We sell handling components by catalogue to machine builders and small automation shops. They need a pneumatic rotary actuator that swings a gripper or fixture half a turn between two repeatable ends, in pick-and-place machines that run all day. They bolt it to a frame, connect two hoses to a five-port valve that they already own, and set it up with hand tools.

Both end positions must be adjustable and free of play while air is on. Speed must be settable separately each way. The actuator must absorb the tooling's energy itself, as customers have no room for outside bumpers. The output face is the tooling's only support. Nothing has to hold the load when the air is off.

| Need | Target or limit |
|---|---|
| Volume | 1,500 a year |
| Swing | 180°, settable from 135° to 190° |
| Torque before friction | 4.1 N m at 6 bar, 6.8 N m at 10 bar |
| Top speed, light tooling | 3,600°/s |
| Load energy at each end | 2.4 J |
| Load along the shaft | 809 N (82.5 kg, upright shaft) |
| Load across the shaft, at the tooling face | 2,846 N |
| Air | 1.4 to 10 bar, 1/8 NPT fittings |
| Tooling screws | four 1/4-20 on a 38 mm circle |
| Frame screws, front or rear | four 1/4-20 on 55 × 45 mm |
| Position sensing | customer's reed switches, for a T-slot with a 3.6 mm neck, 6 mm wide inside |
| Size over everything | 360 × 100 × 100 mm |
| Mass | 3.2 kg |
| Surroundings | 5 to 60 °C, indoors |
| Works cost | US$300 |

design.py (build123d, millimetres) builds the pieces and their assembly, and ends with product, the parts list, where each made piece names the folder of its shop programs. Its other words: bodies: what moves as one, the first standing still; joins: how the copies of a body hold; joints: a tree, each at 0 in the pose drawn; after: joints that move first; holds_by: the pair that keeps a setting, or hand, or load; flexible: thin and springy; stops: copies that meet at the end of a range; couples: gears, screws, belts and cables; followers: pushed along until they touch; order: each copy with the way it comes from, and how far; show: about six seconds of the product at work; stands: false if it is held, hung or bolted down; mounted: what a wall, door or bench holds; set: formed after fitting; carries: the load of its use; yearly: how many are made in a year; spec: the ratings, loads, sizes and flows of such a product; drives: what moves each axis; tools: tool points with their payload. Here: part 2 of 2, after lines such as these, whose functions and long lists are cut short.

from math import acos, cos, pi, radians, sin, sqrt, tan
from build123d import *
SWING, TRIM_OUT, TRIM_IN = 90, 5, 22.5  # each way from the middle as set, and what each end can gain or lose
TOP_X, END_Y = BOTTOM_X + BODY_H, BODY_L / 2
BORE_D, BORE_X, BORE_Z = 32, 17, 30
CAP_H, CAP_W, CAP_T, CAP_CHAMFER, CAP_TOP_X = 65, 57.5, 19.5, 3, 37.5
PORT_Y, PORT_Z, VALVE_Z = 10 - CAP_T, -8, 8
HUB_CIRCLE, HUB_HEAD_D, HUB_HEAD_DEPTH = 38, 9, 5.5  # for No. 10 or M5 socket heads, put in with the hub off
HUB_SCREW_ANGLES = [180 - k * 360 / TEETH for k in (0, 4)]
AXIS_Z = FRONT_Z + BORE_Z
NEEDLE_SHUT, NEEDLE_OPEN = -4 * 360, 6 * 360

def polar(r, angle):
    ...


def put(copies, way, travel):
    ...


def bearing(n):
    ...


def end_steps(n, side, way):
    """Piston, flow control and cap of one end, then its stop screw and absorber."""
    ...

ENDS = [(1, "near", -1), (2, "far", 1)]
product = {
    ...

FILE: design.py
    # The payload is the rated 809 N, centred on an upright shaft. Payload and top speed don't go together: the needles are set so
    # that a load arrives with 2.4 J at most, which is 0.0012 kg m2 at 3600 degrees a second, or 0.58 kg m2 (82.5 kg) at 165
    "tools": [{"on": "Hub-1", "at": [0, 0, 0], "payload_kg": 82.5}],
    "carries": [{"on": ["Hub-1"], "newtons": 809}, {"on": ["Hub-1"], "newtons": 2846, "way": [-1, 0, 0]}],
    "order": [
        {"put": ["Body-1"]},
        {"group": "rack", "steps": [{"put": ["Drive rack-1"]}, put(["Wear pad-1", "Wear pad-2", "Magnet-1", "Magnet-2"], [1, 0, 0], 10)]},
        put("@rack", [0, -1, 0], 120),
        put("Lower rack-1", [0, -1, 0], 120),
        {"group": "shaft", "steps": [{"put": ["Pinion-1"]}, put("Thrust washer-1", [0, 0, -1], 45), put(bearing(1), [0, 0, -1], 45)]},
        put("@shaft", [0, 0, -1], 75),
        put("Retaining ring-1", [0, 0, -1], 25),
        *[put(copies, [0, 0, 1], 45) for copies in ("Stop cam-1", "Thrust washer-2", "Pinion seal-1", bearing(2), "Retaining ring-2")],
        *[step for end in ENDS for step in end_steps(*end)],
        put("Spline seal-1", [0, 0, -1], 25),
        put("Hub-1", [0, 0, -1], 25),
        *[put(f"Hub screw-{n}", [*polar(1, radians(angle)), 0], 25) for n, angle in enumerate(HUB_SCREW_ANGLES, 1)],
    ],
    "show": [{"move": {"swing": angle}, "seconds": seconds} for angle, seconds in
             ((SWING, 0.8), (SWING, 0.4), (-SWING, 1.2), (-SWING, 0.4), (SWING, 1.2), (SWING, 0.4), (-SWING, 1.2), (0, 0.8))],
    "stands": False,
    "mounted": ["Body-1"],
    "spec": {
        "grams": 2540,
        # The caps mate with NPT fittings by their NPSF ports
        "mates": [["End cap-1", "1/8 NPT"], ["End cap-2", "1/8 NPT"], ["Body-1", "1/4-20"], ["Hub-1", "1/4-20"], ["Hub-1", f"PCD {HUB_CIRCLE}"]],
        "loads": [{"joint": "swing", "newton_metres": 6.8}, {"in": "End cap-1", "bar": 10}, {"in": "End cap-2", "bar": 10}],
        # These are the exhaust's ways. Incoming air runs the other way, folds the check seal and passes a shut needle too
        "flows": [{"of": "air", "bar": 10, "bore": 2,
                   "in": [BORE_X, way * (END_Y - 1), AXIS_Z], "out": [CAP_TOP_X - 1, way * (END_Y - PORT_Y), AXIS_Z - way * PORT_Z],
                   "open": {f"{side} needle": NEEDLE_OPEN}, "shut": {f"{side} needle": NEEDLE_SHUT}} for _, side, way in ENDS],
    },
}
